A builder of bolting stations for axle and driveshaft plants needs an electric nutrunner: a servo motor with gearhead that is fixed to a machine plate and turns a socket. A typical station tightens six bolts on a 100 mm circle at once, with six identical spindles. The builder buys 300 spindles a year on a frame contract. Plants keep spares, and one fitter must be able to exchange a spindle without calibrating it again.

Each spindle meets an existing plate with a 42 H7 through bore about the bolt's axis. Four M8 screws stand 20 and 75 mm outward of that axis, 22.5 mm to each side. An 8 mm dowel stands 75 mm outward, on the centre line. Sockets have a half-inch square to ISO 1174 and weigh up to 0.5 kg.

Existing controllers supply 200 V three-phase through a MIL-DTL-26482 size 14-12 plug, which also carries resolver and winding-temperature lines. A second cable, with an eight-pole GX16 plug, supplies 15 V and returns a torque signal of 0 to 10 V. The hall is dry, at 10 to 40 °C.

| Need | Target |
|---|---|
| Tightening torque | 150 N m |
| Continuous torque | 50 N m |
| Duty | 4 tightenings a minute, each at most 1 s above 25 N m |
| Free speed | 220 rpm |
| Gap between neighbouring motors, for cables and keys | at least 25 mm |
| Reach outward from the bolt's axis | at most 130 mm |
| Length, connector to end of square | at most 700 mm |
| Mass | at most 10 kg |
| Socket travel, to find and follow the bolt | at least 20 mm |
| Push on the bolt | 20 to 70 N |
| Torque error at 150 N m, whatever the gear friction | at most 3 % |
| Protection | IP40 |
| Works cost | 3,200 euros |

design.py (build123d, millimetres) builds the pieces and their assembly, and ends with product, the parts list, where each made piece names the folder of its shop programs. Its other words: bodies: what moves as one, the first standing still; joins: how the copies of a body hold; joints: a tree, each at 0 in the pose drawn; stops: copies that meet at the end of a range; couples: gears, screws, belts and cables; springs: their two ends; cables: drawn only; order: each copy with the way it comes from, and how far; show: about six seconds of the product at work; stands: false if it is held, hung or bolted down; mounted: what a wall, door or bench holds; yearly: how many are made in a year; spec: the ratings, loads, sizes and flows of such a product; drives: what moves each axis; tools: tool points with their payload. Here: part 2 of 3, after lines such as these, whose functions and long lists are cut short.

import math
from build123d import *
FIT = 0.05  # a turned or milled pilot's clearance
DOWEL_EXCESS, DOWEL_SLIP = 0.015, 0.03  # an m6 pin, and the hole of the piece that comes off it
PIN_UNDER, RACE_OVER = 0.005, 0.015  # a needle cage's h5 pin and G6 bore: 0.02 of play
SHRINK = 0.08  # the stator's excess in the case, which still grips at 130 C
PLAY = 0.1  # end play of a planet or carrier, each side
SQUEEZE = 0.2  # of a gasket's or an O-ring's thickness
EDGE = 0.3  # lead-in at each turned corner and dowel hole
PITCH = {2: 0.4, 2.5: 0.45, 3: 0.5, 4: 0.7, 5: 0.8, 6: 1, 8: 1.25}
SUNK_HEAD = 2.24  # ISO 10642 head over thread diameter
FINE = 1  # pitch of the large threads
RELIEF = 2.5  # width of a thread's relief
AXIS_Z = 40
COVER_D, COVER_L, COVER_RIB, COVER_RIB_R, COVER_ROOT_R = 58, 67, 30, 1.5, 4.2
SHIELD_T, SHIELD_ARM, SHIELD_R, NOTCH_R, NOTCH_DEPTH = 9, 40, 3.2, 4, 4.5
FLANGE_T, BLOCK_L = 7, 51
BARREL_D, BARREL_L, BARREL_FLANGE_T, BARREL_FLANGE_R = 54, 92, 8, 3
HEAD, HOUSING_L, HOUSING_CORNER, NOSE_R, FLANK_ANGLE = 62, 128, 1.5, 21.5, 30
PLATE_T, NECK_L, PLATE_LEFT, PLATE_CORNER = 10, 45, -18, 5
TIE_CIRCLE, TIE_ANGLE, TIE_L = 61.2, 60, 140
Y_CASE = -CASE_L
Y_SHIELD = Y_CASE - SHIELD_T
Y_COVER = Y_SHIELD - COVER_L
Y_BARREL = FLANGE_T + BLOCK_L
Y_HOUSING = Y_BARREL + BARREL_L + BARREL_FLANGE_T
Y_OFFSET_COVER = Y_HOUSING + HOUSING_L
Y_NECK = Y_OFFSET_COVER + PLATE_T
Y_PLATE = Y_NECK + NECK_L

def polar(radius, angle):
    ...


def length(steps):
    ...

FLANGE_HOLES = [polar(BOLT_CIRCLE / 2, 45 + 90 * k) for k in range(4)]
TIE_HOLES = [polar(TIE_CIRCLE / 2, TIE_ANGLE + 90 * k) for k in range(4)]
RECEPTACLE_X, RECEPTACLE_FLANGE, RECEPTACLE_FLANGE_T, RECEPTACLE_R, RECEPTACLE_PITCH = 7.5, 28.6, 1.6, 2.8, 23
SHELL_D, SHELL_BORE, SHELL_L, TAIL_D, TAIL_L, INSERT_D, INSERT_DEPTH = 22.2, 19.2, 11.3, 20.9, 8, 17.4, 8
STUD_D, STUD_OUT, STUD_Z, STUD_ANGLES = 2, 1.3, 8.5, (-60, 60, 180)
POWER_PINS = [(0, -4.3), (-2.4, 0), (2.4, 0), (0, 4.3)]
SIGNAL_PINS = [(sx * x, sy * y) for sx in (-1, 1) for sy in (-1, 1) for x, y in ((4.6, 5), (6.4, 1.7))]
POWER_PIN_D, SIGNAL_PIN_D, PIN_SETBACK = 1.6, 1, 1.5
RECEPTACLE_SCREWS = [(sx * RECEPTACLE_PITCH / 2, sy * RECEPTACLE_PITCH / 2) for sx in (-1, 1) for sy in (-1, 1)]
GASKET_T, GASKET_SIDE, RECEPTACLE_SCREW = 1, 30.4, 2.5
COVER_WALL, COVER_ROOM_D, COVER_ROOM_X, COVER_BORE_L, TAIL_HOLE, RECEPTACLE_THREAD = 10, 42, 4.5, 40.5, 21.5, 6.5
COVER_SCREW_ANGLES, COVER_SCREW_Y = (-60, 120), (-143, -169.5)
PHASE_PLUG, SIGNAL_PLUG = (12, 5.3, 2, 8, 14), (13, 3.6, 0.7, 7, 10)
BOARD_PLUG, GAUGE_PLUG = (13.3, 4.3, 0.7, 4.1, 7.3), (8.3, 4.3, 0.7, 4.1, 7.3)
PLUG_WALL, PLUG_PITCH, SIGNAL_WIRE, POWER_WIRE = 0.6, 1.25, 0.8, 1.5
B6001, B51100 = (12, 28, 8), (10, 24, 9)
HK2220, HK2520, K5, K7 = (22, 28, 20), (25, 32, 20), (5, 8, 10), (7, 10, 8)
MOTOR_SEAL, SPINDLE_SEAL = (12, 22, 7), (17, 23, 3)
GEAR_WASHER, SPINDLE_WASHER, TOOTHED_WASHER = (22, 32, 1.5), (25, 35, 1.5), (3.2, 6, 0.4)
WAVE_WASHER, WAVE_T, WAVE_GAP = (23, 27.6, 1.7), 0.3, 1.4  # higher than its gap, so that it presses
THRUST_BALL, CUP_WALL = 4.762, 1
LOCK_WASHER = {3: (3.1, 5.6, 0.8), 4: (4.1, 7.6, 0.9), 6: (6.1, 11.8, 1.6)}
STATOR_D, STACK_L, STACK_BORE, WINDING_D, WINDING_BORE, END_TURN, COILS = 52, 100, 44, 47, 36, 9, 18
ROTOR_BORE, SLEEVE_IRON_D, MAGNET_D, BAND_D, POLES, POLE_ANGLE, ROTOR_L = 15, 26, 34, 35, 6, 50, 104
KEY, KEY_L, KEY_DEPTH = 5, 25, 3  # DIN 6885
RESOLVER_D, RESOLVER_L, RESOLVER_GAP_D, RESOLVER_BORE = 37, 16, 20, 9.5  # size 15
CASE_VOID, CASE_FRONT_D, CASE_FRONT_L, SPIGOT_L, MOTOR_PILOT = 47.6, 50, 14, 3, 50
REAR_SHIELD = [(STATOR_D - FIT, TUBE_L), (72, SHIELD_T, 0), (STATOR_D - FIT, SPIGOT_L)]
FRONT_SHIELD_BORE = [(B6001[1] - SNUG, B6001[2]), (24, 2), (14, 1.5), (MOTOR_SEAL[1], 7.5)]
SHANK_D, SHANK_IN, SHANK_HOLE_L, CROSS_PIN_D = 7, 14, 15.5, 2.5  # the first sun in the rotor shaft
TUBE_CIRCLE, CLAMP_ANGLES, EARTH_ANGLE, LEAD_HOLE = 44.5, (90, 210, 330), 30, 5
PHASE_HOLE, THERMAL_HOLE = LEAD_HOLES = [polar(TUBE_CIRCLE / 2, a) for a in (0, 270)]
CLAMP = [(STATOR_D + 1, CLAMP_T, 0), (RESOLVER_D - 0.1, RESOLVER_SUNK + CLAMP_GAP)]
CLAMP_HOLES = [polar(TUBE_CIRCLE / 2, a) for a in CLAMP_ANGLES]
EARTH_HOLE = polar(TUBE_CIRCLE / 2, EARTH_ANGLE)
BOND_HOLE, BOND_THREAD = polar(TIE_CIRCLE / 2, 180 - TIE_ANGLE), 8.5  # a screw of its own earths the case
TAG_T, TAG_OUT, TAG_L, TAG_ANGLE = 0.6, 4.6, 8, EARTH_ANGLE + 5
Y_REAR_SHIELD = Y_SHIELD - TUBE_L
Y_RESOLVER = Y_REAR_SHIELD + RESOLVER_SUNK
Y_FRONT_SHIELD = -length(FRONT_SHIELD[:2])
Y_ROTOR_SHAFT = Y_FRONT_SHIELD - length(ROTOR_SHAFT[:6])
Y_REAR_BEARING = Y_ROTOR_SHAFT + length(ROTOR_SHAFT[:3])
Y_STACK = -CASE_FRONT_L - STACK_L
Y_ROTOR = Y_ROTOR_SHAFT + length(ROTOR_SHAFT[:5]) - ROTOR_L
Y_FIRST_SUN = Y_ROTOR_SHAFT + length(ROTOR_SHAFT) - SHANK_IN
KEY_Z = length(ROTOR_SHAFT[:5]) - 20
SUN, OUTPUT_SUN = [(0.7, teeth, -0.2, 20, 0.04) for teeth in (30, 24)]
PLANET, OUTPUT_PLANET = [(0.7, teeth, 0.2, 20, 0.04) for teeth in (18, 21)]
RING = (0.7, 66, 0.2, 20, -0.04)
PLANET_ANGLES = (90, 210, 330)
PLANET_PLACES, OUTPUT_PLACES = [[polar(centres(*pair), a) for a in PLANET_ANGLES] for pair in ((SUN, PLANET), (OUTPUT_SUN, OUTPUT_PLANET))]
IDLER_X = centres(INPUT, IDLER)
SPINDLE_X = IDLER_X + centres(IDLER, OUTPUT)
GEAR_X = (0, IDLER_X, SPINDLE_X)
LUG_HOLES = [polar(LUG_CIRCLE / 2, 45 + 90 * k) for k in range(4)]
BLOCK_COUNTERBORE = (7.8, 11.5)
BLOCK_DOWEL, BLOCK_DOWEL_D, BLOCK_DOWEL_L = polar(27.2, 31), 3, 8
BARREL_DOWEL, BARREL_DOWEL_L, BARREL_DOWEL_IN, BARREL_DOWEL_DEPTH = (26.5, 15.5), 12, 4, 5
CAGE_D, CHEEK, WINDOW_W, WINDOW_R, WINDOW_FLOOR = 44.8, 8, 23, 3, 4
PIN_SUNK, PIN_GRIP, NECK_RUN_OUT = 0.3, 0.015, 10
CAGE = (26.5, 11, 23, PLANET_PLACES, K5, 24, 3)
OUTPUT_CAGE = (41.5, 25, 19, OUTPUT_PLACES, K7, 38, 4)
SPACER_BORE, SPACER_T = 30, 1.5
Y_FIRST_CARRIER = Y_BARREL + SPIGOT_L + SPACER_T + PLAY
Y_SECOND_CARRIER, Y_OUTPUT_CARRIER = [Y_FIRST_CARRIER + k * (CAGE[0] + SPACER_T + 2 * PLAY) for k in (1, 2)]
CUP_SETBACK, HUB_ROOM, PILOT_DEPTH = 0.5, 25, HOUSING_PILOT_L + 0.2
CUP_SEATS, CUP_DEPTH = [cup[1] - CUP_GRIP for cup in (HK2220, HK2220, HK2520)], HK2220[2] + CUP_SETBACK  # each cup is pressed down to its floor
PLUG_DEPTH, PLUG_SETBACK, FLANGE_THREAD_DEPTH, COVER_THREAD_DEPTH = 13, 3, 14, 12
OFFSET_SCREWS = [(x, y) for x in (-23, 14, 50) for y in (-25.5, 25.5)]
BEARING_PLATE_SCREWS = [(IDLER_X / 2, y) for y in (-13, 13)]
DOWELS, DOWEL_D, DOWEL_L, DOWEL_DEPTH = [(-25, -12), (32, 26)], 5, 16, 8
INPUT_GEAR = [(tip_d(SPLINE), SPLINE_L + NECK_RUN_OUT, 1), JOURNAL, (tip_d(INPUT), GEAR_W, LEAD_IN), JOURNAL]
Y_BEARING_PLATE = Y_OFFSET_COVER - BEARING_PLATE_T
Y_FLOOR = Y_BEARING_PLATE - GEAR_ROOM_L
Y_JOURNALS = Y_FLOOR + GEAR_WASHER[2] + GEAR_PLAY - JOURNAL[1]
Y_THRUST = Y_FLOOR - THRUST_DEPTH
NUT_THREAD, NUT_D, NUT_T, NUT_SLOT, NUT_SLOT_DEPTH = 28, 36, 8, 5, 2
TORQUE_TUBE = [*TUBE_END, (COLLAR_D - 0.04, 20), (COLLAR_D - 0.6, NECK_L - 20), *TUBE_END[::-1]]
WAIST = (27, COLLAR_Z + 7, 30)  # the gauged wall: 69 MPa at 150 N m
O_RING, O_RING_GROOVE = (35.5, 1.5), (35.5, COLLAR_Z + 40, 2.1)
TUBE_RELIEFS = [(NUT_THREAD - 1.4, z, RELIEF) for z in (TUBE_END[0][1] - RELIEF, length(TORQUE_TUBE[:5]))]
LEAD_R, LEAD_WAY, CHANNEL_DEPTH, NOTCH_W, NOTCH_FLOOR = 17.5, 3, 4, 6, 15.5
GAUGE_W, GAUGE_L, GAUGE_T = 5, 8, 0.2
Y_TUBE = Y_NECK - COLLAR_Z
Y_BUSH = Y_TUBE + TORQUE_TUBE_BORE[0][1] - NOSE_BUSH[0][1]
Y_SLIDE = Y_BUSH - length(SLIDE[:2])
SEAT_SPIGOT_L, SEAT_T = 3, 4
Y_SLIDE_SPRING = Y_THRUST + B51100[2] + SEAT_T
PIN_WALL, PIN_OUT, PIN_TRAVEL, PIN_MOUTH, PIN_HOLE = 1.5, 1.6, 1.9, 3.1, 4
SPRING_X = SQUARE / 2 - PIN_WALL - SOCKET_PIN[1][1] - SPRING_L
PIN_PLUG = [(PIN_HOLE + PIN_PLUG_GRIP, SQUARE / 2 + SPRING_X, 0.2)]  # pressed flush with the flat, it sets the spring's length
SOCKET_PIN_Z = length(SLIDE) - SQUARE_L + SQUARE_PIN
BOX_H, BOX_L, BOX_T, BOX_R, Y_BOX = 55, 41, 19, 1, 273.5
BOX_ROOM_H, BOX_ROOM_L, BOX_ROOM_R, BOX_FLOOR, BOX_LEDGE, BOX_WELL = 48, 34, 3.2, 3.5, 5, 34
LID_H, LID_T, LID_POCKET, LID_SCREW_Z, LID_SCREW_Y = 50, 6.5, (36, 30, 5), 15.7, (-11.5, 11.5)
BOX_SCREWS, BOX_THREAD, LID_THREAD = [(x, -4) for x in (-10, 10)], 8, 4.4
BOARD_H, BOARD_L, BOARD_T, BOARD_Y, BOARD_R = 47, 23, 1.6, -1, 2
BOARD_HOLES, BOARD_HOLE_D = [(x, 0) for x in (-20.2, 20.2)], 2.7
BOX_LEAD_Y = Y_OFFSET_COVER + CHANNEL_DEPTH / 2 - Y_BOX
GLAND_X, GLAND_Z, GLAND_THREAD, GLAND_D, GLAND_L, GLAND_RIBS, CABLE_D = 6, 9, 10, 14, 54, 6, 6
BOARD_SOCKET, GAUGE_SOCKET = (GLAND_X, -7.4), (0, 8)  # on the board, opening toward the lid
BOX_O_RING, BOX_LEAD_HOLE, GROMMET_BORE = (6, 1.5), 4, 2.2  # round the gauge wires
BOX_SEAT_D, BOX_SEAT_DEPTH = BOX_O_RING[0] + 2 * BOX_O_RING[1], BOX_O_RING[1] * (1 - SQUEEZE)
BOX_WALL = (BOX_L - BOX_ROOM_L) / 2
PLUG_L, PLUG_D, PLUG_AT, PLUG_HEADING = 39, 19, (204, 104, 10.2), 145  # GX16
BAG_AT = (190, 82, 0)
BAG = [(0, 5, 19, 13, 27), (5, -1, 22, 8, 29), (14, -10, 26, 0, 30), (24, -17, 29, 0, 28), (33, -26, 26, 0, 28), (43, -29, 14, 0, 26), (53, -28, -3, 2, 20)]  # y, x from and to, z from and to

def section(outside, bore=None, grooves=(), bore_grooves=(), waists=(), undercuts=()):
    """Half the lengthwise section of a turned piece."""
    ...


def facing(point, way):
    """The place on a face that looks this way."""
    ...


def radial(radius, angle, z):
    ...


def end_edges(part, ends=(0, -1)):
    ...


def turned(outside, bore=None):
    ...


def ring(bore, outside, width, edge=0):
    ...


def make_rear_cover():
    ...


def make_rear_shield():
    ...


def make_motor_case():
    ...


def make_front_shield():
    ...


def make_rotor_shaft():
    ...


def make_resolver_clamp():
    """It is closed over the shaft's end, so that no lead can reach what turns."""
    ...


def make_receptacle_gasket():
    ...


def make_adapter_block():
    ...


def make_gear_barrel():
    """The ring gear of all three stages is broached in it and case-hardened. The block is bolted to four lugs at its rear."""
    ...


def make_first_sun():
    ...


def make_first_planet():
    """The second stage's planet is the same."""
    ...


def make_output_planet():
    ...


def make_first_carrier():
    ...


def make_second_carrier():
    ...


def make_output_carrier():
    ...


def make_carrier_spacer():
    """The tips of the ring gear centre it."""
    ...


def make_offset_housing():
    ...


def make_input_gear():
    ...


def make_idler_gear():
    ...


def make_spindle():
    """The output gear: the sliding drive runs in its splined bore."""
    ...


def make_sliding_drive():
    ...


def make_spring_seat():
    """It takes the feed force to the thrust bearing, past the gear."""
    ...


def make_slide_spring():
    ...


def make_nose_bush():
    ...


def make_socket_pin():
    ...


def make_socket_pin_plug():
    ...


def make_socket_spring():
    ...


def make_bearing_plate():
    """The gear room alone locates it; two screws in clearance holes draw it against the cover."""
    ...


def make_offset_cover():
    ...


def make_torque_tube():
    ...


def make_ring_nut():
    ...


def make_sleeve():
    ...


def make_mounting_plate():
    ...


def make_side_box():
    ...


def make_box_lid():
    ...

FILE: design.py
def make_preamplifier_board():
    with BuildPart() as board:
        with BuildSketch():
            RectangleRounded(BOARD_H, BOARD_L, BOARD_R)
            with Locations(*BOARD_HOLES):
                Circle(BOARD_HOLE_D / 2, mode=Mode.SUBTRACT)
        extrude(amount=BOARD_T)
    return board.part


# ================================================================ bought: motor and sensors
def make_stator_core():
    return ring(STACK_BORE, STATOR_D + SHRINK, STACK_L)


def make_stator_winding():
    with BuildPart() as winding:
        revolve(section([(WINDING_D, END_TURN, 1), (STACK_BORE, STACK_L), (WINDING_D, END_TURN, 1)], [(WINDING_BORE, STACK_L + 2 * END_TURN, 1)]), Axis.Z)
        with Locations((0, 0, 0), (0, 0, STACK_L + 2 * END_TURN)):  # between the lapped coils
            with PolarLocations(WINDING_D / 2, COILS, 180 / COILS):
                Box(3, 0.8, END_TURN, mode=Mode.SUBTRACT)
    return winding.part


def make_thermal_switch():
    with BuildPart() as switch:
        Box(3, 5, 2.5, align=(Align.CENTER, Align.CENTER, Align.MAX))
    return switch.part


def make_rotor_sleeve():
    with BuildPart() as sleeve:
        revolve(section([(SLEEVE_IRON_D, ROTOR_L)], [(ROTOR_BORE, ROTOR_L)]), Axis.Z)
        Box(ROTOR_BORE / 2 + 2.3, KEY, ROTOR_L, align=(Align.MIN, Align.CENTER, Align.MIN), mode=Mode.SUBTRACT)
    return sleeve.part


def make_rotor_magnet():
    with BuildPart() as magnet:
        revolve(section([(MAGNET_D, STACK_L, 0)], [(SLEEVE_IRON_D, STACK_L, 0)]), Axis.Z, POLE_ANGLE)
    return magnet.part


def make_rotor_band():
    return ring(MAGNET_D, BAND_D, STACK_L)


def make_resolver_stator():
    return ring(RESOLVER_GAP_D + 0.6, RESOLVER_D - FIT, RESOLVER_L, 0.4)


def make_resolver_rotor():
    return ring(RESOLVER_BORE, RESOLVER_GAP_D, RESOLVER_L, 0.3)


def make_strain_gauge():
    with BuildPart() as gauge:
        revolve(section([(WAIST[0] + 2 * GAUGE_T, GAUGE_L, 0)], [(WAIST[0], GAUGE_L, 0)]), Axis.Z, round(math.degrees(2 * GAUGE_W / WAIST[0])))
    return gauge.part


# ================================================================ bought: connectors
def make_receptacle_shell():
    """z = 0 is the flange's seat; the mouth looks to -z."""
    mouth = -RECEPTACLE_FLANGE_T - SHELL_L
    with BuildPart() as shell:
        with BuildSketch():
            RectangleRounded(RECEPTACLE_FLANGE, RECEPTACLE_FLANGE, RECEPTACLE_R)
            with Locations(*RECEPTACLE_SCREWS):
                Circle(3.2 / 2, mode=Mode.SUBTRACT)
        extrude(amount=-RECEPTACLE_FLANGE_T)
        with Locations((0, 0, mouth)):
            add(turned([(SHELL_D, -mouth), (TAIL_D, TAIL_L)]))
        with Locations(*[radial(SHELL_D / 2, a, -RECEPTACLE_FLANGE_T - STUD_Z) for a in STUD_ANGLES]):  # bayonet studs
            Cylinder(STUD_D / 2, 2 * STUD_OUT)
        with Locations((0, 0, mouth)):
            Hole(SHELL_BORE / 2, INSERT_DEPTH)
        Hole(INSERT_D / 2)
    return shell.part


def make_receptacle_insert():
    with BuildPart() as insert:
        with BuildSketch(Plane.XY.offset(TAIL_L)):
            Circle(INSERT_D / 2)
            for places, d in ((POWER_PINS, POWER_PIN_D), (SIGNAL_PINS, SIGNAL_PIN_D)):
                with Locations(*places):
                    Circle(d / 2, mode=Mode.SUBTRACT)
        extrude(amount=INSERT_DEPTH - TAIL_L - RECEPTACLE_FLANGE_T - SHELL_L)
    return insert.part


def contact(d):
    return turned([(d, RECEPTACLE_FLANGE_T + SHELL_L - PIN_SETBACK + TAIL_L + 2, d / 4)])


def plug_nose(wide, thick, corner, less=0):
    """A rib off the middle keys it."""
    with BuildSketch() as nose:
        RectangleRounded(wide - 2 * PLUG_WALL - less, thick - 2 * PLUG_WALL - less, max(corner - PLUG_WALL, 0.1))
        with Locations((wide / 8, thick / 2 - PLUG_WALL)):
            Rectangle(1 + less, 1 + less, mode=Mode.SUBTRACT)
    return nose.sketch


def socket(wide, thick, corner, high, mated):
    with BuildPart() as housing:
        with BuildSketch():
            RectangleRounded(wide, thick, corner)
        extrude(amount=high)
        extrude(Pos(0, 0, high) * plug_nose(wide, thick, corner), -0.7 * high, mode=Mode.SUBTRACT)
    return housing.part


def plug(wide, thick, corner, high, mated):
    with BuildPart() as housing:
        with BuildSketch(Plane.XY.offset(high)):
            RectangleRounded(wide - PLUG_WALL, thick, corner)
        extrude(amount=mated - high)
        extrude(Pos(0, 0, high) * plug_nose(wide, thick, corner, FIT), -0.65 * high)
    return housing.part


def make_earth_tag():
    with BuildPart() as tag:
        with BuildSketch():
            SlotCenterPoint((0, TAG_OUT / 2 - 0.6), (0, 0), 5.5)
            Circle(3.2 / 2, mode=Mode.SUBTRACT)
        extrude(amount=-TAG_T)
        with Locations((0, TAG_OUT)):  # the crimp barrel, bent up
            Cylinder(1.5, TAG_L, align=(Align.CENTER, Align.CENTER, Align.MAX))
    return tag.part


def make_strain_relief():
    """z = 0 is its seat on the box; the ribbed tail runs to -z."""
    rib = (GLAND_L - 18) / GLAND_RIBS
    ribs = [step for k in range(GLAND_RIBS) for step in ((8 + 0.4 * k, rib / 2), (10.4 + 0.4 * k, rib / 2, 0.6))]
    steps = [(10, 8, 0.8), *ribs, (GLAND_D, 10, 1), (GLAND_THREAD, BOX_WALL)]
    with BuildPart() as relief:
        revolve(Pos(0, 0, -GLAND_L) * section(steps, [(CABLE_D, length(steps), 0)]), Axis.Z)
    return relief.part


def make_lead_grommet():
    steps = [(BOX_LEAD_HOLE + 0.3, BOX_FLOOR - BOX_SEAT_DEPTH), (BOX_LEAD_HOLE + 0.9, 0.6, 0.2)]  # squeezed in its hole, it closes on the wires
    return turned(steps, [(GROMMET_BORE, length(steps), 0.2)])


def make_cable_plug():
    with BuildPart() as plug:
        revolve(section([(11, 8), (17, 17, 2.5), (PLUG_D, 10.5, 0.6), (12.9, 3.5)]), Axis.Z)
        Hole(CABLE_D / 2, 8)
        with Locations((0, 0, PLUG_L)):
            Hole(0.5, 9)
            with PolarLocations(3.8, 7):
                Hole(0.5, 9)
    return plug.part


def make_plug_bag():
    """Crumpled film, gathered round the cable."""

    def fold(k, y, x0, x1, z0, z1, film):
        corners = [(0.12, 0), (0.5, 0), (0.9, 0), (1, 0.4), (0.92, 0.8), (0.68, 1), (0.42, 0.9), (0.15, 0.8), (0, 0.45)]
        crease = [(u + 0.03 * (-1) ** (k + n) * (0 < u < 1), v * (1 + 0.06 * (-1) ** (k + n))) for n, (u, v) in enumerate(corners)]
        return Face(Wire.make_polygon([(x0 + film + u * (x1 - x0 - 2 * film), y, z0 + film + v * (z1 - z0 - 2 * film)) for u, v in crease]))

    with BuildPart() as bag:
        loft([fold(k, *row, 0) for k, row in enumerate(BAG)], ruled=True)
        loft([fold(k, row[0] - 0.5 * (row is BAG[-1]), *row[1:], 0.6) for k, row in enumerate(BAG)], ruled=True, mode=Mode.SUBTRACT)
    return bag.part


# ================================================================ bought: bearings, seals and fasteners
def inner_ring(bore, outside, width):
    return ring(bore, bore + 0.32 * (outside - bore), width, EDGE)


def outer_ring(bore, outside, width):
    """With its balls and shields."""
    race, gap = outside - 0.28 * (outside - bore), bore + 0.32 * (outside - bore) + 0.1
    return turned([(outside, width)], [(race, 0.3, 0), (gap, width - 0.6, 0), (race, 0.3, 0)])


def needle_cup(bore, outside, width):
    with BuildPart() as cup:
        Cylinder(outside / 2, width)
        fillet(cup.edges().filter_by(GeomType.CIRCLE), 0.8 * CUP_WALL)  # drawn and rolled over
        Cylinder(outside / 2 - CUP_WALL, width - 2 * CUP_WALL, mode=Mode.SUBTRACT)
        Cylinder(bore / 2 + 0.4, width, mode=Mode.SUBTRACT)  # the lips keep the cage in
    return Pos(0, 0, width / 2) * cup.part


def needles(bore, outside, width):
    d = (outside - bore) / 2
    middle = (bore + d) / 2
    with BuildPart() as cage:
        Cylinder(middle + 0.25 * d, width)
        Cylinder(middle - 0.2 * d, width, mode=Mode.SUBTRACT)
        with PolarLocations(middle, int(4.8 * middle / d)):
            Cylinder(d / 2, width - 1.2)
    return Pos(0, 0, width / 2) * cage.part


def cup_needles(bore, outside, width):
    return Pos(0, 0, CUP_WALL + PLAY) * needles(bore, outside - 2 * CUP_WALL, width - 2 * (CUP_WALL + PLAY))


def thrust_race(bore, outside):
    with BuildPart() as race:
        Cylinder(outside / 2, (B51100[2] - 0.55 * THRUST_BALL) / 2, align=(Align.CENTER, Align.CENTER, Align.MIN))
        Cylinder(bore / 2, B51100[2], mode=Mode.SUBTRACT)
        fillet(race.edges().filter_by(GeomType.CIRCLE).group_by(Axis.Z)[0], EDGE)
        with Locations((0, 0, B51100[2] / 2 + 0.02 * THRUST_BALL - 0.02)):
            Torus((B51100[0] + B51100[1]) / 4, 0.52 * THRUST_BALL, mode=Mode.SUBTRACT)
    return race.part


def make_thrust_balls():
    middle = (B51100[0] + B51100[1]) / 4
    with BuildPart() as balls:
        Cylinder(middle + 0.58 * THRUST_BALL, 0.35 * THRUST_BALL)  # the cage
        Cylinder(middle - 0.58 * THRUST_BALL, B51100[2], mode=Mode.SUBTRACT)
        with PolarLocations(middle, 10):
            Sphere(THRUST_BALL / 2)
    return balls.part


def lip_seal(bore, outside, width):
    """Its open side looks to +z."""
    shape = [(0.93, 0), (1, 0.1), (1, 1), (0.74, 1), (0.74, 0.3), (0.42, 0.3), (0.42, 0.92), (0.25, 0.92), (0, 0.72), (0.25, 0.3), (0.28, 0)]
    with BuildPart() as seal:
        with BuildSketch(Plane.XZ):
            Polygon(*[((bore + u * (outside - bore)) / 2, v * width) for u, v in shape], align=None)
        revolve(axis=Axis.Z)
    return seal.part


def o_ring(bore, cord):
    with BuildPart() as seal:
        Torus((bore + cord) / 2, cord / 2)
    return seal.part


def make_wave_washer():
    wave = (WAVE_WASHER[2] - WAVE_T) / 2
    rims = [Edge.make_spline([(*polar(d / 2, a), wave + wave * math.cos(math.radians(3 * a))) for a in range(0, 360, 10)], periodic=True) for d in WAVE_WASHER[:2]]
    with BuildPart() as washer:
        extrude(Face.make_surface_from_curves(*rims), WAVE_T, dir=(0, 0, 1))
    return washer.part


def make_toothed_washer():
    bore, outside, thick = TOOTHED_WASHER
    with BuildPart() as washer:
        add(ring(bore, outside, thick))
        with PolarLocations(outside / 2, 9):
            Box(1.4, 0.4, 3 * thick, mode=Mode.SUBTRACT)
    return washer.part


def split_ring(bore, outside, thick):
    with BuildPart() as piece:
        add(ring(bore, outside, thick))
        Box(0.3, outside, 3 * thick, align=(Align.CENTER, Align.MAX, Align.CENTER), mode=Mode.SUBTRACT)
    return piece.part


def shim(bore, outside, thick):
    return ring(bore + 0.06, outside, thick)


def dowel(d, long):
    return turned([(d + DOWEL_EXCESS, long, 0.7)])


def planet_pin(cage):
    return turned([(cage[4][0] - PIN_UNDER, cage[5], 0.4)])


def make_rotor_key():
    with BuildPart() as key:
        with BuildSketch():
            SlotOverall(KEY_L, KEY)
        extrude(amount=KEY)
        chamfer(end_edges(key), EDGE)
    return key.part


def make_resolver_nut():
    with BuildPart() as nut:
        with BuildSketch():
            RegularPolygon(13 / 2, 6, major_radius=False)
            Circle(8 / 2, mode=Mode.SUBTRACT)
        extrude(amount=4)
    return nut.part


def screw(d, long, head="cap"):
    """A socket screw: z = 0 is the face that bears, or the top of a sunk or set screw."""
    across, key = {2: (3.8, 1.3), 2.5: (4.5, 2), 3: (5.5, 2.5), 4: (7, 3), 5: (8.5, 4), 6: (10, 5), 8: (13, 6)}[d]
    sunk, tip = SUNK_HEAD * d / 2, 0.12 * d
    top, rim = {
        "cap": (d, [(d / 2, 0), (across / 2, 0), (across / 2, 0.9 * d), (across / 2 - 0.1 * d, d)]),
        "button": (0.55 * d, [(d / 2, 0), (0.95 * d, 0), (0.95 * d, 0.1 * d), (0.75 * d, 0.38 * d), (0.45 * d, 0.55 * d)]),
        "sunk": (0, [(d / 2, d / 2 - sunk), (sunk, 0)]),
        "set": (0, [(d / 2, 0)]),
    }[head]
    with BuildPart() as piece:
        with BuildSketch(Plane.XZ):
            Polygon((0, -long), (d / 2 - tip, -long), (d / 2, tip - long), *rim, (0, top), align=None)
        revolve(axis=Axis.Z)
        with BuildSketch(Plane.XY.offset(top)):
            RegularPolygon(key / 2 if head == "cap" else d / 4 if head == "set" else 0.32 * d, 6, major_radius=False)
        extrude(amount=-0.45 * d, mode=Mode.SUBTRACT)
    return piece.part


# ================================================================ places
def at(y, x=0, down=0, spin=0):
    """On an axis along the tool."""
    return Location((x, y, AXIS_Z - down), (-90, 0, 0)) * Rot(0, 0, spin)


def back(y, x=0, down=0):
    """The same, looking rearward."""
    return at(y, x, down) * Rot(180, 0, 0)


def point(y, x=0, down=0):
    return [x, y, AXIS_Z - down]


ON_BOX = Location((-HEAD / 2, Y_BOX, AXIS_Z), (0, -90, 0))
ON_BOARD = ON_BOX * Pos(0, BOARD_Y, BOX_LEDGE + BOARD_T)
ON_PIN = at(Y_SLIDE + SOCKET_PIN_Z, SPINDLE_X) * Rot(0, 90, 0)
Y_RECEPTACLE = Y_COVER - GASKET_T * (1 - SQUEEZE)
Y_CLAMP = Y_RESOLVER - length(CLAMP)
Y_CONTACTS = Y_RECEPTACLE - RECEPTACLE_FLANGE_T - SHELL_L + PIN_SETBACK
Y_NOTCHES = Y_SHIELD + NOTCH_DEPTH
Y_TIES = Y_NOTCHES - LOCK_WASHER[3][2]
Y_BLOCK_SCREWS = FLANGE_T + BLOCK_COUNTERBORE[1]
Y_CARRIERS = (Y_FIRST_CARRIER, Y_SECOND_CARRIER, Y_OUTPUT_CARRIER)
Y_FIRST_PLANETS, Y_SECOND_PLANETS, Y_OUTPUT_PLANETS = [y + CHEEK + PLAY for y in Y_CARRIERS]
Y_SPACERS = [*[y - PLAY - SPACER_T for y in Y_CARRIERS], Y_HOUSING + PILOT_DEPTH - SPACER_T]
Y_CUPS = (Y_FLOOR - CUP_DEPTH, Y_BEARING_PLATE + CUP_SETBACK)
Y_WASHERS = (Y_FLOOR, Y_BEARING_PLATE - GEAR_WASHER[2])
Y_GAUGES = Y_TUBE + WAIST[1] + (WAIST[2] - GAUGE_L) / 2
Y_WINDING = Y_STACK - END_TURN
SWITCH_ANGLE, SIGNAL_SOCKET_UP = 270, 8
CAGE_UNDER, CAGE_IN = 0.3, 0.5  # a needle cage is narrower than its name, and stands back from its planet's end
ON_PHASE_HOLE = back(Y_REAR_SHIELD, *PHASE_HOLE) * Rot(0, 0, 90)
ON_CLAMP = at(Y_CLAMP - SIGNAL_PLUG[1] / 2, 0, -SIGNAL_SOCKET_UP) * Rot(-90, 0, 0)  # lying, its leads toward the slot


def planets(sun, gear, places):
    """Each planet's place, and its turn in mesh with the sun."""
    return [(*p, a * (1 + sun[1] / gear[1]) + 180 + 180 / gear[1]) for a, p in zip(PLANET_ANGLES, places)]


if __name__ == "__main__":
    stage_planet, output_planet, spacer, ring_nut = make_first_planet(), make_output_planet(), make_carrier_spacer(), make_ring_nut()
    magnet, gauge, motor_inner, motor_outer = make_rotor_magnet(), make_strain_gauge(), inner_ring(*B6001), outer_ring(*B6001)
    gear_cup, gear_cage, spindle_cup, spindle_cage = needle_cup(*HK2220), cup_needles(*HK2220), needle_cup(*HK2520), cup_needles(*HK2520)
    stage_cage, output_cage = [needles(bore, outside, width - CAGE_UNDER) for bore, outside, width in (K5, K7)]
    washer = {d: split_ring(*sizes) for d, sizes in LOCK_WASHER.items()}
    assembly = Compound(children=[
        at(Y_HOUSING) * make_offset_housing(),  # Offset housing-1
        *[back(Y_HOUSING + PLUG_SETBACK, x) * screw(8, 8, "set") for x in GEAR_X[1:]],  # Grease plug
        at(Y_THRUST, SPINDLE_X) * thrust_race(B51100[0] + 1, B51100[1]),  # Thrust bearing seat-1
        at(Y_THRUST + B51100[2] / 2, SPINDLE_X) * make_thrust_balls(),  # Thrust bearing balls-1
        back(Y_THRUST + B51100[2], SPINDLE_X) * thrust_race(B51100[0], B51100[1] - 0.2),  # Thrust bearing race-1
        *[at(y, x) * gear_cup for y in Y_CUPS for x in GEAR_X[:2]],  # Gear bearing cup
        *[at(y, x) * gear_cage for y in Y_CUPS for x in GEAR_X[:2]],  # Gear bearing needles
        *[at(y, SPINDLE_X) * spindle_cup for y in Y_CUPS],  # Spindle bearing cup
        *[at(y, SPINDLE_X) * spindle_cage for y in Y_CUPS],  # Spindle bearing needles
        *[at(y, x) * shim(*GEAR_WASHER) for y in Y_WASHERS for x in GEAR_X[:2]],  # Gear washer
        *[at(y, SPINDLE_X) * shim(*SPINDLE_WASHER) for y in Y_WASHERS],  # Spindle washer
        at(Y_JOURNALS - INPUT_GEAR[0][1]) * make_input_gear(),  # Input gear-1
        at(Y_JOURNALS, IDLER_X) * make_idler_gear(),  # Idler gear-1
        at(Y_JOURNALS, SPINDLE_X) * make_spindle(),  # Spindle-1
        at(Y_SLIDE_SPRING - SEAT_T - SEAT_SPIGOT_L, SPINDLE_X) * make_spring_seat(),  # Spring seat-1
        at(Y_SLIDE_SPRING, SPINDLE_X) * make_slide_spring(),  # Slide spring-1
        at(Y_SLIDE, SPINDLE_X) * make_sliding_drive(),  # Sliding drive-1
        ON_PIN * Pos(0, 0, SPRING_X + PIN_TRAVEL) * make_socket_pin(),  # Socket pin-1
        ON_PIN * Pos(0, 0, SPRING_X) * make_socket_spring(),  # Socket spring-1
        ON_PIN * Pos(0, 0, SPRING_X - length(PIN_PLUG)) * make_socket_pin_plug(),  # Socket pin plug-1
        at(Y_BEARING_PLATE) * make_bearing_plate(),  # Bearing plate-1
        at(Y_OFFSET_COVER) * make_offset_cover(),  # Offset cover-1
        *[at(Y_OFFSET_COVER - DOWEL_DEPTH, *p) * dowel(DOWEL_D, DOWEL_L) for p in DOWELS],  # Cover dowel
        *[at(Y_NECK, *p) * screw(5, 20) for p in OFFSET_SCREWS + BEARING_PLATE_SCREWS],  # Offset screw
        at(Y_TUBE, SPINDLE_X) * make_torque_tube(),  # Torque tube-1
        *[at(Y_GAUGES, SPINDLE_X, spin=a - 10) * gauge for a in (0, 180)],  # Strain gauge
        *[at(Y_GAUGES, SPINDLE_X, spin=a - 10) * gauge for a in (90, 270)],  # Counter gauge
        *[at(y, SPINDLE_X) * ring_nut for y in (Y_OFFSET_COVER - NUT_T, Y_PLATE + PLATE_T)],  # Ring nut
        at(Y_BUSH, SPINDLE_X) * make_nose_bush(),  # Nose bush-1

        back(Y_TUBE + length(TORQUE_TUBE) - CUP_SETBACK, SPINDLE_X) * lip_seal(*SPINDLE_SEAL),  # Spindle seal-1
        at(Y_TUBE + O_RING_GROOVE[1] + O_RING_GROOVE[2] / 2, SPINDLE_X) * o_ring(*O_RING),  # Sleeve O-ring-1
        at(Y_NECK, SPINDLE_X) * make_sleeve(),  # Sleeve-1
        at(Y_PLATE) * make_mounting_plate(),  # Mounting plate-1
        at(Y_HOUSING - BARREL_DOWEL_IN, *BARREL_DOWEL) * dowel(DOWEL_D, BARREL_DOWEL_L),  # Barrel dowel-1
        at(Y_BARREL) * make_gear_barrel(),  # Gear barrel-1
        *[back(Y_BARREL + BARREL_L, *p) * washer[6] for p in FLANGE_HOLES],  # Barrel lock washer
        *[back(Y_BARREL + BARREL_L - LOCK_WASHER[6][2], *p) * screw(6, 20) for p in FLANGE_HOLES],  # Barrel screw
        *[at(y) * spacer for y in Y_SPACERS],  # Carrier spacer
        at(Y_FIRST_CARRIER) * make_first_carrier(),  # First carrier-1
        at(Y_SECOND_CARRIER) * make_second_carrier(),  # Second carrier-1
        at(Y_OUTPUT_CARRIER) * make_output_carrier(),  # Output carrier-1
        *[at(Y_FIRST_PLANETS, *p) * stage_planet for p in planets(SUN, PLANET, PLANET_PLACES)],  # First planet
        *[at(Y_SECOND_PLANETS, *p) * stage_planet for p in planets(SUN, PLANET, PLANET_PLACES)],  # Second planet
        *[at(Y_OUTPUT_PLANETS, *p) * output_planet for p in planets(OUTPUT_SUN, OUTPUT_PLANET, OUTPUT_PLACES)],  # Output planet
        *[at(y + CAGE_IN, *p) * stage_cage for y in (Y_FIRST_PLANETS, Y_SECOND_PLANETS) for p in PLANET_PLACES],  # Planet needles
        *[at(Y_OUTPUT_PLANETS + CAGE_IN + k * K7[2], *p) * output_cage for k in range(3) for p in OUTPUT_PLACES],  # Output planet needles
        *[at(Y_FIRST_CARRIER + PIN_SUNK, *p) * planet_pin(CAGE) for p in PLANET_PLACES],  # First planet pin
        *[at(Y_SECOND_CARRIER + PIN_SUNK, *p) * planet_pin(CAGE) for p in PLANET_PLACES],  # Second planet pin
        *[at(Y_OUTPUT_CARRIER + PIN_SUNK, *p) * planet_pin(OUTPUT_CAGE) for p in OUTPUT_PLACES],  # Output planet pin
        at(Y_BARREL - BLOCK_DOWEL_L / 2, *BLOCK_DOWEL) * dowel(BLOCK_DOWEL_D, BLOCK_DOWEL_L),  # Block dowel-1
        at(FLANGE_T) * make_adapter_block(),  # Adapter block-1
        *[back(Y_BLOCK_SCREWS, *p) * washer[4] for p in LUG_HOLES],  # Block lock washer
        *[back(Y_BLOCK_SCREWS - LOCK_WASHER[4][2], *p) * screw(4, 45) for p in LUG_HOLES],  # Block screw
        at(Y_FRONT_SHIELD) * make_front_shield(),  # Front shield-1
        at(Y_FRONT_SHIELD + length(FRONT_SHIELD_BORE[:3])) * lip_seal(*MOTOR_SEAL),  # Motor seal-1
        *[back(0, *p) * washer[4] for p in FLANGE_HOLES],  # Motor lock washer
        *[back(-LOCK_WASHER[4][2], *p) * screw(4, 16) for p in FLANGE_HOLES],  # Motor screw
        at(Y_CASE) * make_motor_case(),  # Motor case-1
        at(Y_STACK) * make_stator_core(),  # Stator core-1
        at(Y_WINDING) * make_stator_winding(),  # Stator winding-1
        at(Y_WINDING, *polar(21, SWITCH_ANGLE), SWITCH_ANGLE) * make_thermal_switch(),  # Thermal switch-1
        at(Y_ROTOR_SHAFT) * make_rotor_shaft(),  # Rotor shaft-1
        at(Y_ROTOR_SHAFT + KEY_Z, ROTOR_BORE / 2 - KEY_DEPTH) * Rot(0, 90, 0) * make_rotor_key(),  # Rotor key-1
        at(Y_ROTOR) * make_rotor_sleeve(),  # Rotor sleeve-1
        *[at(Y_STACK, spin=360 / POLES * k) * magnet for k in range(POLES)],  # Rotor magnet
        at(Y_STACK) * make_rotor_band(),  # Rotor band-1
        *[at(y) * motor_inner for y in (Y_FRONT_SHIELD, Y_REAR_BEARING)],  # Motor bearing inner
        *[at(y) * motor_outer for y in (Y_FRONT_SHIELD, Y_REAR_BEARING)],  # Motor bearing outer
        at(Y_REAR_BEARING - (WAVE_GAP + WAVE_WASHER[2]) / 2) * make_wave_washer(),  # Wave washer-1
        at(Y_FIRST_SUN) * make_first_sun(),  # First sun-1
        at(Y_FIRST_SUN) * radial(0, 0, SHANK_IN / 2) * Pos(0, 0, -B6001[0] / 2) * split_ring(CROSS_PIN_D - 1, CROSS_PIN_D, B6001[0]),  # Sun pin-1
        at(Y_REAR_SHIELD) * make_rear_shield(),  # Rear shield-1
        *[at(Y_TIES, *p) * washer[3] for p in TIE_HOLES],  # Tie lock washer
        *[back(Y_TIES, *p) * screw(3, TIE_L) for p in TIE_HOLES],  # Tie bolt
        back(Y_NOTCHES, *BOND_HOLE) * make_toothed_washer(),  # Bond washer-1
        back(Y_NOTCHES - TOOTHED_WASHER[2], *BOND_HOLE) * screw(3, 12),  # Bond screw-1
        at(Y_RESOLVER) * make_resolver_stator(),  # Resolver stator-1
        at(Y_RESOLVER) * make_resolver_rotor(),  # Resolver rotor-1
        back(Y_RESOLVER) * make_resolver_nut(),  # Resolver nut-1
        at(Y_CLAMP) * make_resolver_clamp(),  # Resolver clamp-1
        *[back(Y_CLAMP, *p) * screw(3, 8, "button") for p in CLAMP_HOLES],  # Clamp screw
        at(Y_REAR_SHIELD, *EARTH_HOLE, TAG_ANGLE) * make_earth_tag(),  # Earth tag-1
        back(Y_REAR_SHIELD - TAG_T, *EARTH_HOLE) * washer[3],  # Earth lock washer-1
        back(Y_REAR_SHIELD - TAG_T - LOCK_WASHER[3][2], *EARTH_HOLE) * screw(3, 6),  # Earth screw-1
        *[at(Y_REAR_SHIELD, *p) * ring(LEAD_HOLE - 0.4, LEAD_HOLE - FIT, length(REAR_SHIELD)) for p in LEAD_HOLES],  # Lead sleeving
        ON_PHASE_HOLE * socket(*PHASE_PLUG),  # Phase socket-1
        ON_PHASE_HOLE * plug(*PHASE_PLUG),  # Phase plug-1
        ON_CLAMP * socket(*SIGNAL_PLUG),  # Signal socket-1
        ON_CLAMP * plug(*SIGNAL_PLUG),  # Signal plug-1
        at(Y_COVER) * make_rear_cover(),  # Rear cover-1
        *[at(y) * radial(COVER_D / 2, a, 0) * screw(2.5, 6, "sunk") for a in COVER_SCREW_ANGLES for y in COVER_SCREW_Y],  # Rear cover screw
        at(Y_RECEPTACLE, RECEPTACLE_X) * make_receptacle_gasket(),  # Receptacle gasket-1
        at(Y_RECEPTACLE, RECEPTACLE_X) * make_receptacle_shell(),  # Receptacle shell-1
        at(Y_RECEPTACLE, RECEPTACLE_X) * make_receptacle_insert(),  # Receptacle insert-1
        *[at(Y_CONTACTS, RECEPTACLE_X + x, y) * contact(POWER_PIN_D) for x, y in POWER_PINS],  # Power contact
        *[at(Y_CONTACTS, RECEPTACLE_X + x, y) * contact(SIGNAL_PIN_D) for x, y in SIGNAL_PINS],  # Signal contact
        *[back(Y_RECEPTACLE - RECEPTACLE_FLANGE_T, RECEPTACLE_X + x, y) * screw(RECEPTACLE_SCREW, 8) for x, y in RECEPTACLE_SCREWS],  # Receptacle screw
        ON_BOX * Pos(0, BOX_LEAD_Y, BOX_SEAT_DEPTH / 2) * o_ring(*BOX_O_RING),  # Box O-ring-1
        ON_BOX * make_side_box(),  # Side box-1
        ON_BOX * Pos(0, BOX_LEAD_Y, BOX_SEAT_DEPTH) * make_lead_grommet(),  # Lead grommet-1
        *[ON_BOX * Pos(*p, BOX_FLOOR) * screw(3, 10, "sunk") for p in BOX_SCREWS],  # Box screw
        ON_BOARD * Pos(0, 0, -BOARD_T) * make_preamplifier_board(),  # Preamplifier board-1
        *[ON_BOARD * Pos(*p) * screw(2.5, 5) for p in BOARD_HOLES],  # Board screw
        ON_BOARD * Pos(*BOARD_SOCKET) * socket(*BOARD_PLUG),  # Board socket-1
        ON_BOARD * Pos(*BOARD_SOCKET) * plug(*BOARD_PLUG),  # Board plug-1
        ON_BOARD * Pos(*GAUGE_SOCKET) * socket(*GAUGE_PLUG),  # Gauge socket-1
        ON_BOARD * Pos(*GAUGE_SOCKET) * plug(*GAUGE_PLUG),  # Gauge plug-1
        ON_BOX * Pos(0, 0, BOX_T - LID_T) * make_box_lid(),  # Box lid-1
        *[ON_BOX * facing((way * BOX_H / 2, y, LID_SCREW_Z), (way, 0, 0)) * screw(2, 6, "sunk") for way in (-1, 1) for y in LID_SCREW_Y],  # Lid screw
        ON_BOX * facing((GLAND_X, -BOX_L / 2, GLAND_Z), (0, 1, 0)) * make_strain_relief(),  # Strain relief-1
        facing(PLUG_AT, (*polar(1, PLUG_HEADING), 0)) * make_cable_plug(),  # Cable plug-1
        Pos(*BAG_AT) * make_plug_bag(),  # Plug bag-1
    ])


# ================================================================ product
FORWARD, REARWARD, UP, DOWN, RIGHT, LEFT = [0, 1, 0], [0, -1, 0], [0, 0, 1], [0, 0, -1], [1, 0, 0], [-1, 0, 0]
BLACK, SILVER, DARK_STEEL = "#34383a anodised", "#e4e7e6 anodised", "blackened steel"
AL6061, AL7075, TEMPERED, CASE_STEEL = "aluminium 6061-T6", "aluminium 7075-T6", "alloy steel 42CrMo4", "case-hardening steel 16MnCr5"
MOTOR = "frameless servo motor 52 x 100, slotless, 6 poles, 200 V, 1.45 N m, 5 N m peak, 9000 rpm"
RESOLVER = "frameless resolver size 15, 37 x 16, bore 9.5"
RECEPTACLE = "bayonet receptacle MIL-DTL-26482 size 14-12, 4 x 13 A (22 A peak) and 8 x 7.5 A, 600 V"
MOTOR_BEARING = "deep groove ball bearing 6001-2Z C3, 12 x 28 x 8"  # the front one is tight on both rings, and needs the wider clearance
THRUST = "thrust ball bearing 51100, 10 x 24 x 9"
GEAR_BEARING, SPINDLE_BEARING = "drawn cup needle bearing HK2220, 22 x 28 x 20", "drawn cup needle bearing HK2520, 25 x 32 x 20"
PHASE_PAIR, SIGNAL_PAIR = "keyed power connector pair, 3 poles, 15 A, 500 V", "keyed wire-to-wire connector pair, 8 poles, pitch 1.25, 1 A"
BOARD_PAIR, GAUGE_PAIR = [f"latching connector JST GH, {n} poles, 1 A: header BM0{n}B-GHS-TBT and plug GHR-0{n}V-S" for n in (8, 4)]


def made(name, material, finish, **more):
    return {name: {"folder": name.lower().replace(" ", "_"), "material": material, "finish": finish, **more}}


def bought(name, sold_as, material=None, finish=None, grams=None, **more):
    given = {"bought": sold_as, "material": material, "finish": finish, "grams": grams, **more}
    return {name: {key: value for key, value in given.items() if value is not None}}


def thread(male, d, z0, z1, pitch=FINE):
    return {"male": male, "d": d, "pitch": pitch, "from": [0, 0, z0], "to": [0, 0, z1]}


def copies(name, *numbers):
    return [f"{name}-{n}" for n in numbers]


def every(name, count):
    return copies(name, *range(1, count + 1))


def put(what, way=None, travel=0, **more):
    step = {"put": [what] if isinstance(what, str) else what, **more}
    return {**step, "from": list(way), "travel": travel} if way else step


def group(name, *steps):
    return {"group": name, "steps": list(steps)}


def outward(angle):
    x, down = polar(1, angle)
    return [x, 0, -down]


def hinge(name, on, y, x=0, down=0):
    return {"name": name, "type": "hinge", "on": on, "moves": name, "at": point(y, x, down), "axis": FORWARD}


def cable(d, finish, *through):
    return {"d": d, "finish": finish, "through": [["frame", list(place), list(way)] for place, way in through]}


def on(place, x=0, y=0, z=0):
    return list((place * Pos(x, y, z)).position)


def poles(count, pitch=PLUG_PITCH):
    return [(k - (count - 1) / 2) * pitch for k in range(count)]


def service_loop(d, finish, start, way, radius, y, rise, angles, pin):
    """Coiled in the rear cover, it lets the cover come off far enough to pull the plugs."""
    ahead, coil = math.copysign(90, angles[1] - angles[0]), []
    for k, (a, (share, inward)) in enumerate(zip(angles, ((1, 1), (1, 1), (0.95, 1.1), (0.65, 1.35)))):
        x, down = polar(share * radius, a)
        coil.append((point(y + min(k, 2) * rise, COVER_ROOM_X + x, down), outward(a + inward * ahead)))
    contact_end = point(Y_RECEPTACLE + TAIL_L + 2, RECEPTACLE_X + pin[0], pin[1])
    return cable(d, finish, (start, way), *coil, (contact_end, REARWARD))


def through_shield(hole, x, down):
    return [(point(y, hole[0] + x, hole[1] + down), REARWARD) for y in (Y_CASE + SPIGOT_L - 1, Y_SHIELD, Y_RESOLVER, Y_REAR_SHIELD)]


def round_waist(radius, angle, y):
    x, down = polar(radius, angle)
    return point(y, SPINDLE_X + x, down)


def bridge_wire(angle):
    """An insulated wire round the waist, from one gauge to the next."""
    return cable(0.4, "grey plastic", *[(round_waist(WAIST[0] / 2 + GAUGE_T + 0.2, a, Y_GAUGES + 1), outward(a + 90)) for a in (angle + 8, angle + 45, angle + 82)])


def gauge_wire(angle, turns, u, v, pole):
    """From a corner of the bridge round the waist, through the tube's notch and the cover's channel, to the gauge plug."""
    turn = [(round_waist(LEAD_R - 1.5 + u, a, Y_GAUGES - 4), outward(a + math.copysign(90, 180 - angle))) for a in turns]
    x, y, plug_y, top = SPINDLE_X - LEAD_R + 0.2 + u, BOX_LEAD_Y + u, BOARD_Y + GAUGE_SOCKET[1], BOX_LEDGE + BOARD_T + GAUGE_PLUG[4]
    return cable(
        SIGNAL_WIRE, "grey plastic",
        (round_waist(WAIST[0] / 2 + GAUGE_T + SIGNAL_WIRE / 2, angle, Y_GAUGES + 1), REARWARD), *turn,
        *[(point(station, x, v), REARWARD) for station in (Y_TUBE + WAIST[1], Y_OFFSET_COVER + CHANNEL_DEPTH + 1)],
        *[(point(Y_BOX + BOX_LEAD_Y - u, station, v), LEFT) for station in (x - CHANNEL_DEPTH / 2 - 1 - u, 0, -HEAD / 2 - BOX_FLOOR - 2)],
        (on(ON_BOX, pole, y - 1, top), LEFT),
        (on(ON_BOX, pole, (y - 1 + plug_y) / 2, top + 2.8), REARWARD),
        (on(ON_BOX, pole, plug_y, top), RIGHT),
    )


def side_core(pole):
    """One core of the side cable, from the strain relief to the board plug."""
    plug_y, top = BOARD_Y + BOARD_SOCKET[1], BOX_LEDGE + BOARD_T + BOARD_PLUG[4]
    return cable(
        SIGNAL_WIRE, "grey plastic",
        (on(ON_BOX, GLAND_X + pole / 2, -BOX_L / 2 + 2, GLAND_Z), FORWARD),
        (on(ON_BOX, GLAND_X + 0.8 * pole, plug_y - 5.4, top), LEFT),
        (on(ON_BOX, GLAND_X + pole, plug_y - 2.7, top + 2.8), FORWARD),
        (on(ON_BOX, GLAND_X + pole, plug_y, top), RIGHT),
    )


def stage(name):
    """Each planet goes through its window with its needles, and its pin is pressed in after it."""
    steps = [put(f"{name} carrier-1")]
    for n, angle in enumerate(PLANET_ANGLES, 1):
        planet_set = f"{name} planet {n}"
        steps += [
            group(planet_set, put(f"{name} planet-{n}"), *[put(cage, REARWARD, 28) for cage in planet_needles(name, n)[::-1]]),
            put("@" + planet_set, outward(angle), 25),
            put(f"{name} planet pin-{n}", REARWARD, 42),
        ]
    return group(f"{name} stage", *steps)


def planet_needles(name, n):
    return copies("Output planet needles", n, n + 3, n + 6) if name == "Output" else copies("Planet needles", n + 3 * STAGES.index(name))


def planet_couples(name, gear, sun_joint, sun, ratio):
    carrier_joint = f"{name.lower()} carrier"
    return [
        *[{"follows": f"{name.lower()} planet {n}", "drive": carrier_joint, "ratio": -RING[1] / gear[1], "between": [f"{name} planet-{n}", "Gear barrel-1"], "planet": True} for n in (1, 2, 3)],
        {"follows": sun_joint, "drive": carrier_joint, "ratio": ratio, "between": [sun, f"{name} planet-1"], "planet": True},
    ]


def bearing(name, n=1):
    return [f"{name} inner-{n}", f"{name} outer-{n}"]


def needle_bearing(name, n):
    return [f"{name} bearing cup-{n}", f"{name} bearing needles-{n}"]


STAGES = ("First", "Second", "Output")
ROTOR = ["Rotor sleeve-1", *every("Rotor magnet", POLES), "Rotor band-1"]
GAUGES = ["Strain gauge-1", "Counter gauge-1", "Strain gauge-2", "Counter gauge-2"]  # round the waist and round the bridge: torque adds, bending and thrust cancel
THREAD_LOCKED = {
    "Torque tube-1": every("Ring nut", 2),
    "Rotor shaft-1": ["Resolver nut-1"],
    "Offset housing-1": [*every("Grease plug", 2), *every("Offset screw", 6), *every("Box screw", 2)],
    "Bearing plate-1": copies("Offset screw", 7, 8),
    "Rear shield-1": [*every("Clamp screw", 3), *every("Rear cover screw", 4)],
    "Rear cover-1": every("Receptacle screw", 4),
    "Side box-1": every("Board screw", 2),
    "Box lid-1": every("Lid screw", 4),
}
PHASES = [("red plastic", -0.5, -1.4), ("white plastic", 0.4, 0), ("black plastic", -0.5, 1.4)]  # side by side in the shield's lead hole
SIGNAL_POLES = poles(len(SIGNAL_PINS))
THERMAL_POLES, RESOLVER_POLES = SIGNAL_POLES[3:5], SIGNAL_POLES[:3] + SIGNAL_POLES[5:]
BUNDLE = 0.42  # the gauge wires lie two by two
# In the order of the gauge plug's poles: +10 V, sense minus, sense plus, ground. The supply lies on opposite corners of the bridge.
GAUGE_WIRES = [(8, (60, 130), BUNDLE, BUNDLE), (98, (140,), -BUNDLE, BUNDLE), (278, (230,), BUNDLE, -BUNDLE), (188, (), -BUNDLE, -BUNDLE)]
TAG_END = on(at(Y_REAR_SHIELD, *EARTH_HOLE, TAG_ANGLE), 0, TAG_OUT, -TAG_L)
GLAND_END = on(ON_BOX, GLAND_X, -BOX_L / 2 - GLAND_L, GLAND_Z)
ON_FLOOR = CABLE_D / 2

product = {
    "name": "Offset electric nutrunner spindle, 150 N m",
    "yearly": 300,
    "pieces": {
        **made("Rear cover", AL6061, BLACK),
        **made("Rear shield", AL6061, BLACK),
        **made("Motor case", "aluminium 6063-T6", BLACK),
        **made("Front shield", AL6061, BLACK),
        **made("Rotor shaft", TEMPERED, "steel"),
        **made("Resolver clamp", AL6061, "aluminium"),
        **made("Receptacle gasket", "rubber NBR", "black rubber"),
        **made("Adapter block", AL6061, BLACK),
        **made("Gear barrel", CASE_STEEL, DARK_STEEL),
        **made("First sun", CASE_STEEL, "steel"),
        **made("First planet", CASE_STEEL, "steel"),
        **made("Second planet", CASE_STEEL, "steel", folder="first_planet"),
        **made("Output planet", CASE_STEEL, "steel"),
        **made("First carrier", CASE_STEEL, "steel"),
        **made("Second carrier", CASE_STEEL, "steel"),
        **made("Output carrier", CASE_STEEL, "steel"),
        **made("Carrier spacer", "phosphor bronze", "bronze"),
        **made("Offset housing", AL7075, SILVER),
        **made("Input gear", CASE_STEEL, "steel"),
        **made("Idler gear", CASE_STEEL, "steel"),
        **made("Spindle", CASE_STEEL, "steel"),
        **made("Sliding drive", TEMPERED, "steel"),
        **made("Spring seat", "steel C45", "steel"),
        **made("Slide spring", "spring steel", "steel"),
        **made("Nose bush", "phosphor bronze", "bronze"),
        **made("Socket pin", "stainless steel 303", "stainless steel"),
        **made("Socket pin plug", "stainless steel 303", "stainless steel"),
        **made("Socket spring", "spring steel", "steel"),
        **made("Bearing plate", AL7075, "aluminium"),
        **made("Offset cover", AL7075, SILVER),
        **made("Torque tube", TEMPERED, "steel", threads=[thread(True, NUT_THREAD, 0, TUBE_RELIEFS[0][1]), thread(True, NUT_THREAD, TUBE_RELIEFS[1][1] + RELIEF, length(TORQUE_TUBE))]),
        **made("Ring nut", TEMPERED, DARK_STEEL, threads=[thread(False, NUT_THREAD, 0, NUT_T)]),
        **made("Sleeve", AL6061, "polished aluminium"),
        **made("Mounting plate", "steel C45", DARK_STEEL),
        **made("Side box", AL6061, BLACK),
        **made("Box lid", AL6061, BLACK),
        **made("Preamplifier board", "FR4", "green"),
        **bought("Stator core", MOTOR, "laminated silicon steel", "steel", 455),
        **bought("Stator winding", MOTOR, "copper, potted", "copper", 320),
        **bought("Rotor sleeve", MOTOR, "soft iron", "steel", 275),
        **bought("Rotor magnet", MOTOR, "neodymium alloy", "nickel", 39),
        **bought("Rotor band", MOTOR, "aramid fibre in epoxy", "#b89a3c plastic", 8),
        **bought("Thermal switch", "winding thermal switch 130 C, normally closed", "plastic", "white plastic", 0.1),
        **bought("Resolver stator", RESOLVER, "electrical steel, copper and resin", "steel", 60),
        **bought("Resolver rotor", RESOLVER, "electrical steel and copper", "copper", 25),
        **bought("Strain gauge", "foil shear strain gauge 350 ohm, grid at +45 degrees", "polyimide", "#c8862c plastic", 0.02),
        **bought("Counter gauge", "foil shear strain gauge 350 ohm, grid at -45 degrees", "polyimide", "#c8862c plastic", 0.02),
        **bought("Receptacle shell", RECEPTACLE, "aluminium, olive plated", "#8b8a55 paint", 10),
        **bought("Receptacle insert", RECEPTACLE, "chloroprene", "#3a2422 plastic", 4),
        **bought("Power contact", RECEPTACLE, "brass, gold plated", "gold", 0.4),
        **bought("Signal contact", RECEPTACLE, "brass, gold plated", "gold", 0.15),
        **bought("Phase socket", PHASE_PAIR, "polyamide and brass", "yellow plastic", 1.2),
        **bought("Phase plug", PHASE_PAIR, "polyamide and brass", "yellow plastic", 1),
        **bought("Signal socket", SIGNAL_PAIR, "polyamide and bronze", "white plastic", 0.3),
        **bought("Signal plug", SIGNAL_PAIR, "polyamide and bronze", "white plastic", 0.2),
        **bought("Board socket", BOARD_PAIR, "polyamide and bronze", "white plastic", 0.3),
        **bought("Board plug", BOARD_PAIR, "polyamide and bronze", "white plastic", 0.2),
        **bought("Gauge socket", GAUGE_PAIR, "polyamide and bronze", "white plastic", 0.2),
        **bought("Gauge plug", GAUGE_PAIR, "polyamide and bronze", "white plastic", 0.1),
        **bought("Earth tag", "ring terminal 1.5 mm2, M3, bent", "copper, tinned", "tin", 0.6),
        **bought("Lead sleeving", "insulating sleeving, bore 4.6, 47 long, 4 kV", "polyimide", "#c8862c plastic", 0.2),
        **bought("Strain relief", "ribbed strain relief gland M10 x 1, cable 6 mm", "nylon", "black plastic", 5, threads=[thread(True, GLAND_THREAD, 0, BOX_WALL)]),
        **bought("Lead grommet", "sleeve grommet for a 4 mm hole, bore 2.2", "rubber", "black rubber", 0.04),
        **bought("Cable plug", "GX aviation plug GX16-8, 8 contacts, 7 mm cable, 200 V, 5 A", "zinc alloy, nickel plated", "nickel", 24),
        **bought("Plug bag", "protective polythene bag 60 x 80", "LDPE film", "#8fd8f5 plastic", 1, flexible=True),
        **bought("Motor bearing inner", MOTOR_BEARING, "bearing steel 100Cr6", "ground steel", 7),
        **bought("Motor bearing outer", MOTOR_BEARING, "bearing steel 100Cr6", "ground steel", 15),
        **bought("Gear bearing cup", GEAR_BEARING, "case-hardened sheet steel", "bright steel", 14),
        **bought("Gear bearing needles", GEAR_BEARING, "bearing steel 100Cr6", "bright steel", 12),
        **bought("Spindle bearing cup", SPINDLE_BEARING, "case-hardened sheet steel", "bright steel", 17),
        **bought("Spindle bearing needles", SPINDLE_BEARING, "bearing steel 100Cr6", "bright steel", 16),
        **bought("Planet needles", "needle roller bearing cage K5x8x10", "bearing steel 100Cr6", "bright steel", 0.9),
        **bought("Output planet needles", "needle roller bearing cage K7x10x8", "bearing steel 100Cr6", "bright steel", 0.9),
        **bought("Thrust bearing seat", THRUST, "bearing steel 100Cr6", "ground steel", 7.4),
        **bought("Thrust bearing balls", THRUST, "bearing steel 100Cr6", "bright steel", 5),
        **bought("Thrust bearing race", THRUST, "bearing steel 100Cr6", "ground steel", 7.6),
        **bought("Motor seal", "rotary shaft seal 12 x 22 x 7, type A, fkm", "rubber", "black rubber", 4.1),
        **bought("Spindle seal", "rotary shaft seal G 17 x 23 x 3, nbr", "rubber", "black rubber", 1.3),
        **bought("Sleeve O-ring", "ORING 35.5x1.5"),
        **bought("Box O-ring", "ORING 6x1.5"),
        **bought("Wave washer", "wave spring washer for bearing 6001, 27.6 x 23 x 0.3, 2.4 high when free, 40 N", "spring steel", "bright steel", 0.43, flexible=True),
        **bought("Gear washer", "shim ring 22 x 32 x 1.5, hardened steel, DIN 988", "hardened steel", "steel", 5),
        **bought("Spindle washer", "shim ring 25 x 35 x 1.5, hardened steel, DIN 988", "hardened steel", "steel", 5.5),
        **bought("First planet pin", "hardened bearing pin 5 h5 x 24", "bearing steel 100Cr6, 60 HRC", "ground steel", 3.7),
        **bought("Second planet pin", "hardened bearing pin 5 h5 x 24", "bearing steel 100Cr6, 60 HRC", "ground steel", 3.7),
        **bought("Output planet pin", "hardened bearing pin 7 h5 x 38", "bearing steel 100Cr6, 60 HRC", "ground steel", 11.4),
        **bought("Block dowel", "hardened dowel pin 3 m6 x 8, steel, ISO 8734", "hardened steel, 60 HRC", "ground steel", 0.4),
        **bought("Cover dowel", "hardened dowel pin 5 m6 x 16, steel, ISO 8734", "hardened steel, 60 HRC", "ground steel", 2.4),
        **bought("Barrel dowel", "hardened dowel pin 5 m6 x 12, steel, ISO 8734", "hardened steel, 60 HRC", "ground steel", 1.8),
        **bought("Sun pin", "slotted spring pin ISO 8752 2.5 x 12, heavy duty, 4.38 kN", "spring steel", "oiled spring steel", 0.27, flexible=True),
        **bought("Rotor key", "parallel key DIN6885 A 5 x 5 x 25, steel C45", "steel C45", "bright steel", 4.7),
        **bought("Tie lock washer", "spring lock washer M3, DIN 7980, 3.1 x 5.6 x 0.8", "spring steel", DARK_STEEL, 0.1),
        **bought("Earth lock washer", "spring lock washer M3, DIN 7980, 3.1 x 5.6 x 0.8", "spring steel", "zinc steel", 0.1),
        **bought("Motor lock washer", "spring lock washer M4, DIN 127 B, 4.1 x 7.6 x 0.9", "spring steel", DARK_STEEL, 0.2),
        **bought("Block lock washer", "spring lock washer M4, DIN 127 B, 4.1 x 7.6 x 0.9", "spring steel", DARK_STEEL, 0.2),
        **bought("Bond washer", "toothed lock washer M3, DIN 6798 A, 3.2 x 6 x 0.4", "spring steel", "zinc steel", 0.05),
        **bought("Barrel lock washer", "spring lock washer M6, DIN 127 B, 6.1 x 11.8 x 1.6", "spring steel", DARK_STEEL, 0.9),
        **bought("Resolver nut", "ISO4035 M8"),
        **bought("Tie bolt", "socket head tie bolt M3 x 140, class 8.8", "steel", DARK_STEEL, 8.3, threads=[thread(True, 3, 18 - TIE_L, -TIE_L, PITCH[3])]),
        **bought("Motor screw", "ISO4762 M4x16", finish=DARK_STEEL),
        **bought("Block screw", "ISO4762 M4x45", finish=DARK_STEEL),
        **bought("Bond screw", "ISO4762 M3x12"),
        **bought("Barrel screw", "ISO4762 M6x20", finish=DARK_STEEL),
        **bought("Offset screw", "ISO4762 M5x20", finish=DARK_STEEL),
        **bought("Clamp screw", "ISO7380 M3x8"),
        **bought("Earth screw", "ISO4762 M3x6"),
        **bought("Board screw", "ISO4762 M2.5x5"),
        **bought("Receptacle screw", "ISO4762 M2.5x8", finish=DARK_STEEL),
        **bought("Rear cover screw", "ISO10642 M2.5x6", finish="stainless steel"),
        **bought("Box screw", "ISO10642 M3x10"),
        **bought("Lid screw", "ISO10642 M2x6", finish=DARK_STEEL),
        **bought("Grease plug", "ISO4026 M8x8", finish=DARK_STEEL),
    },
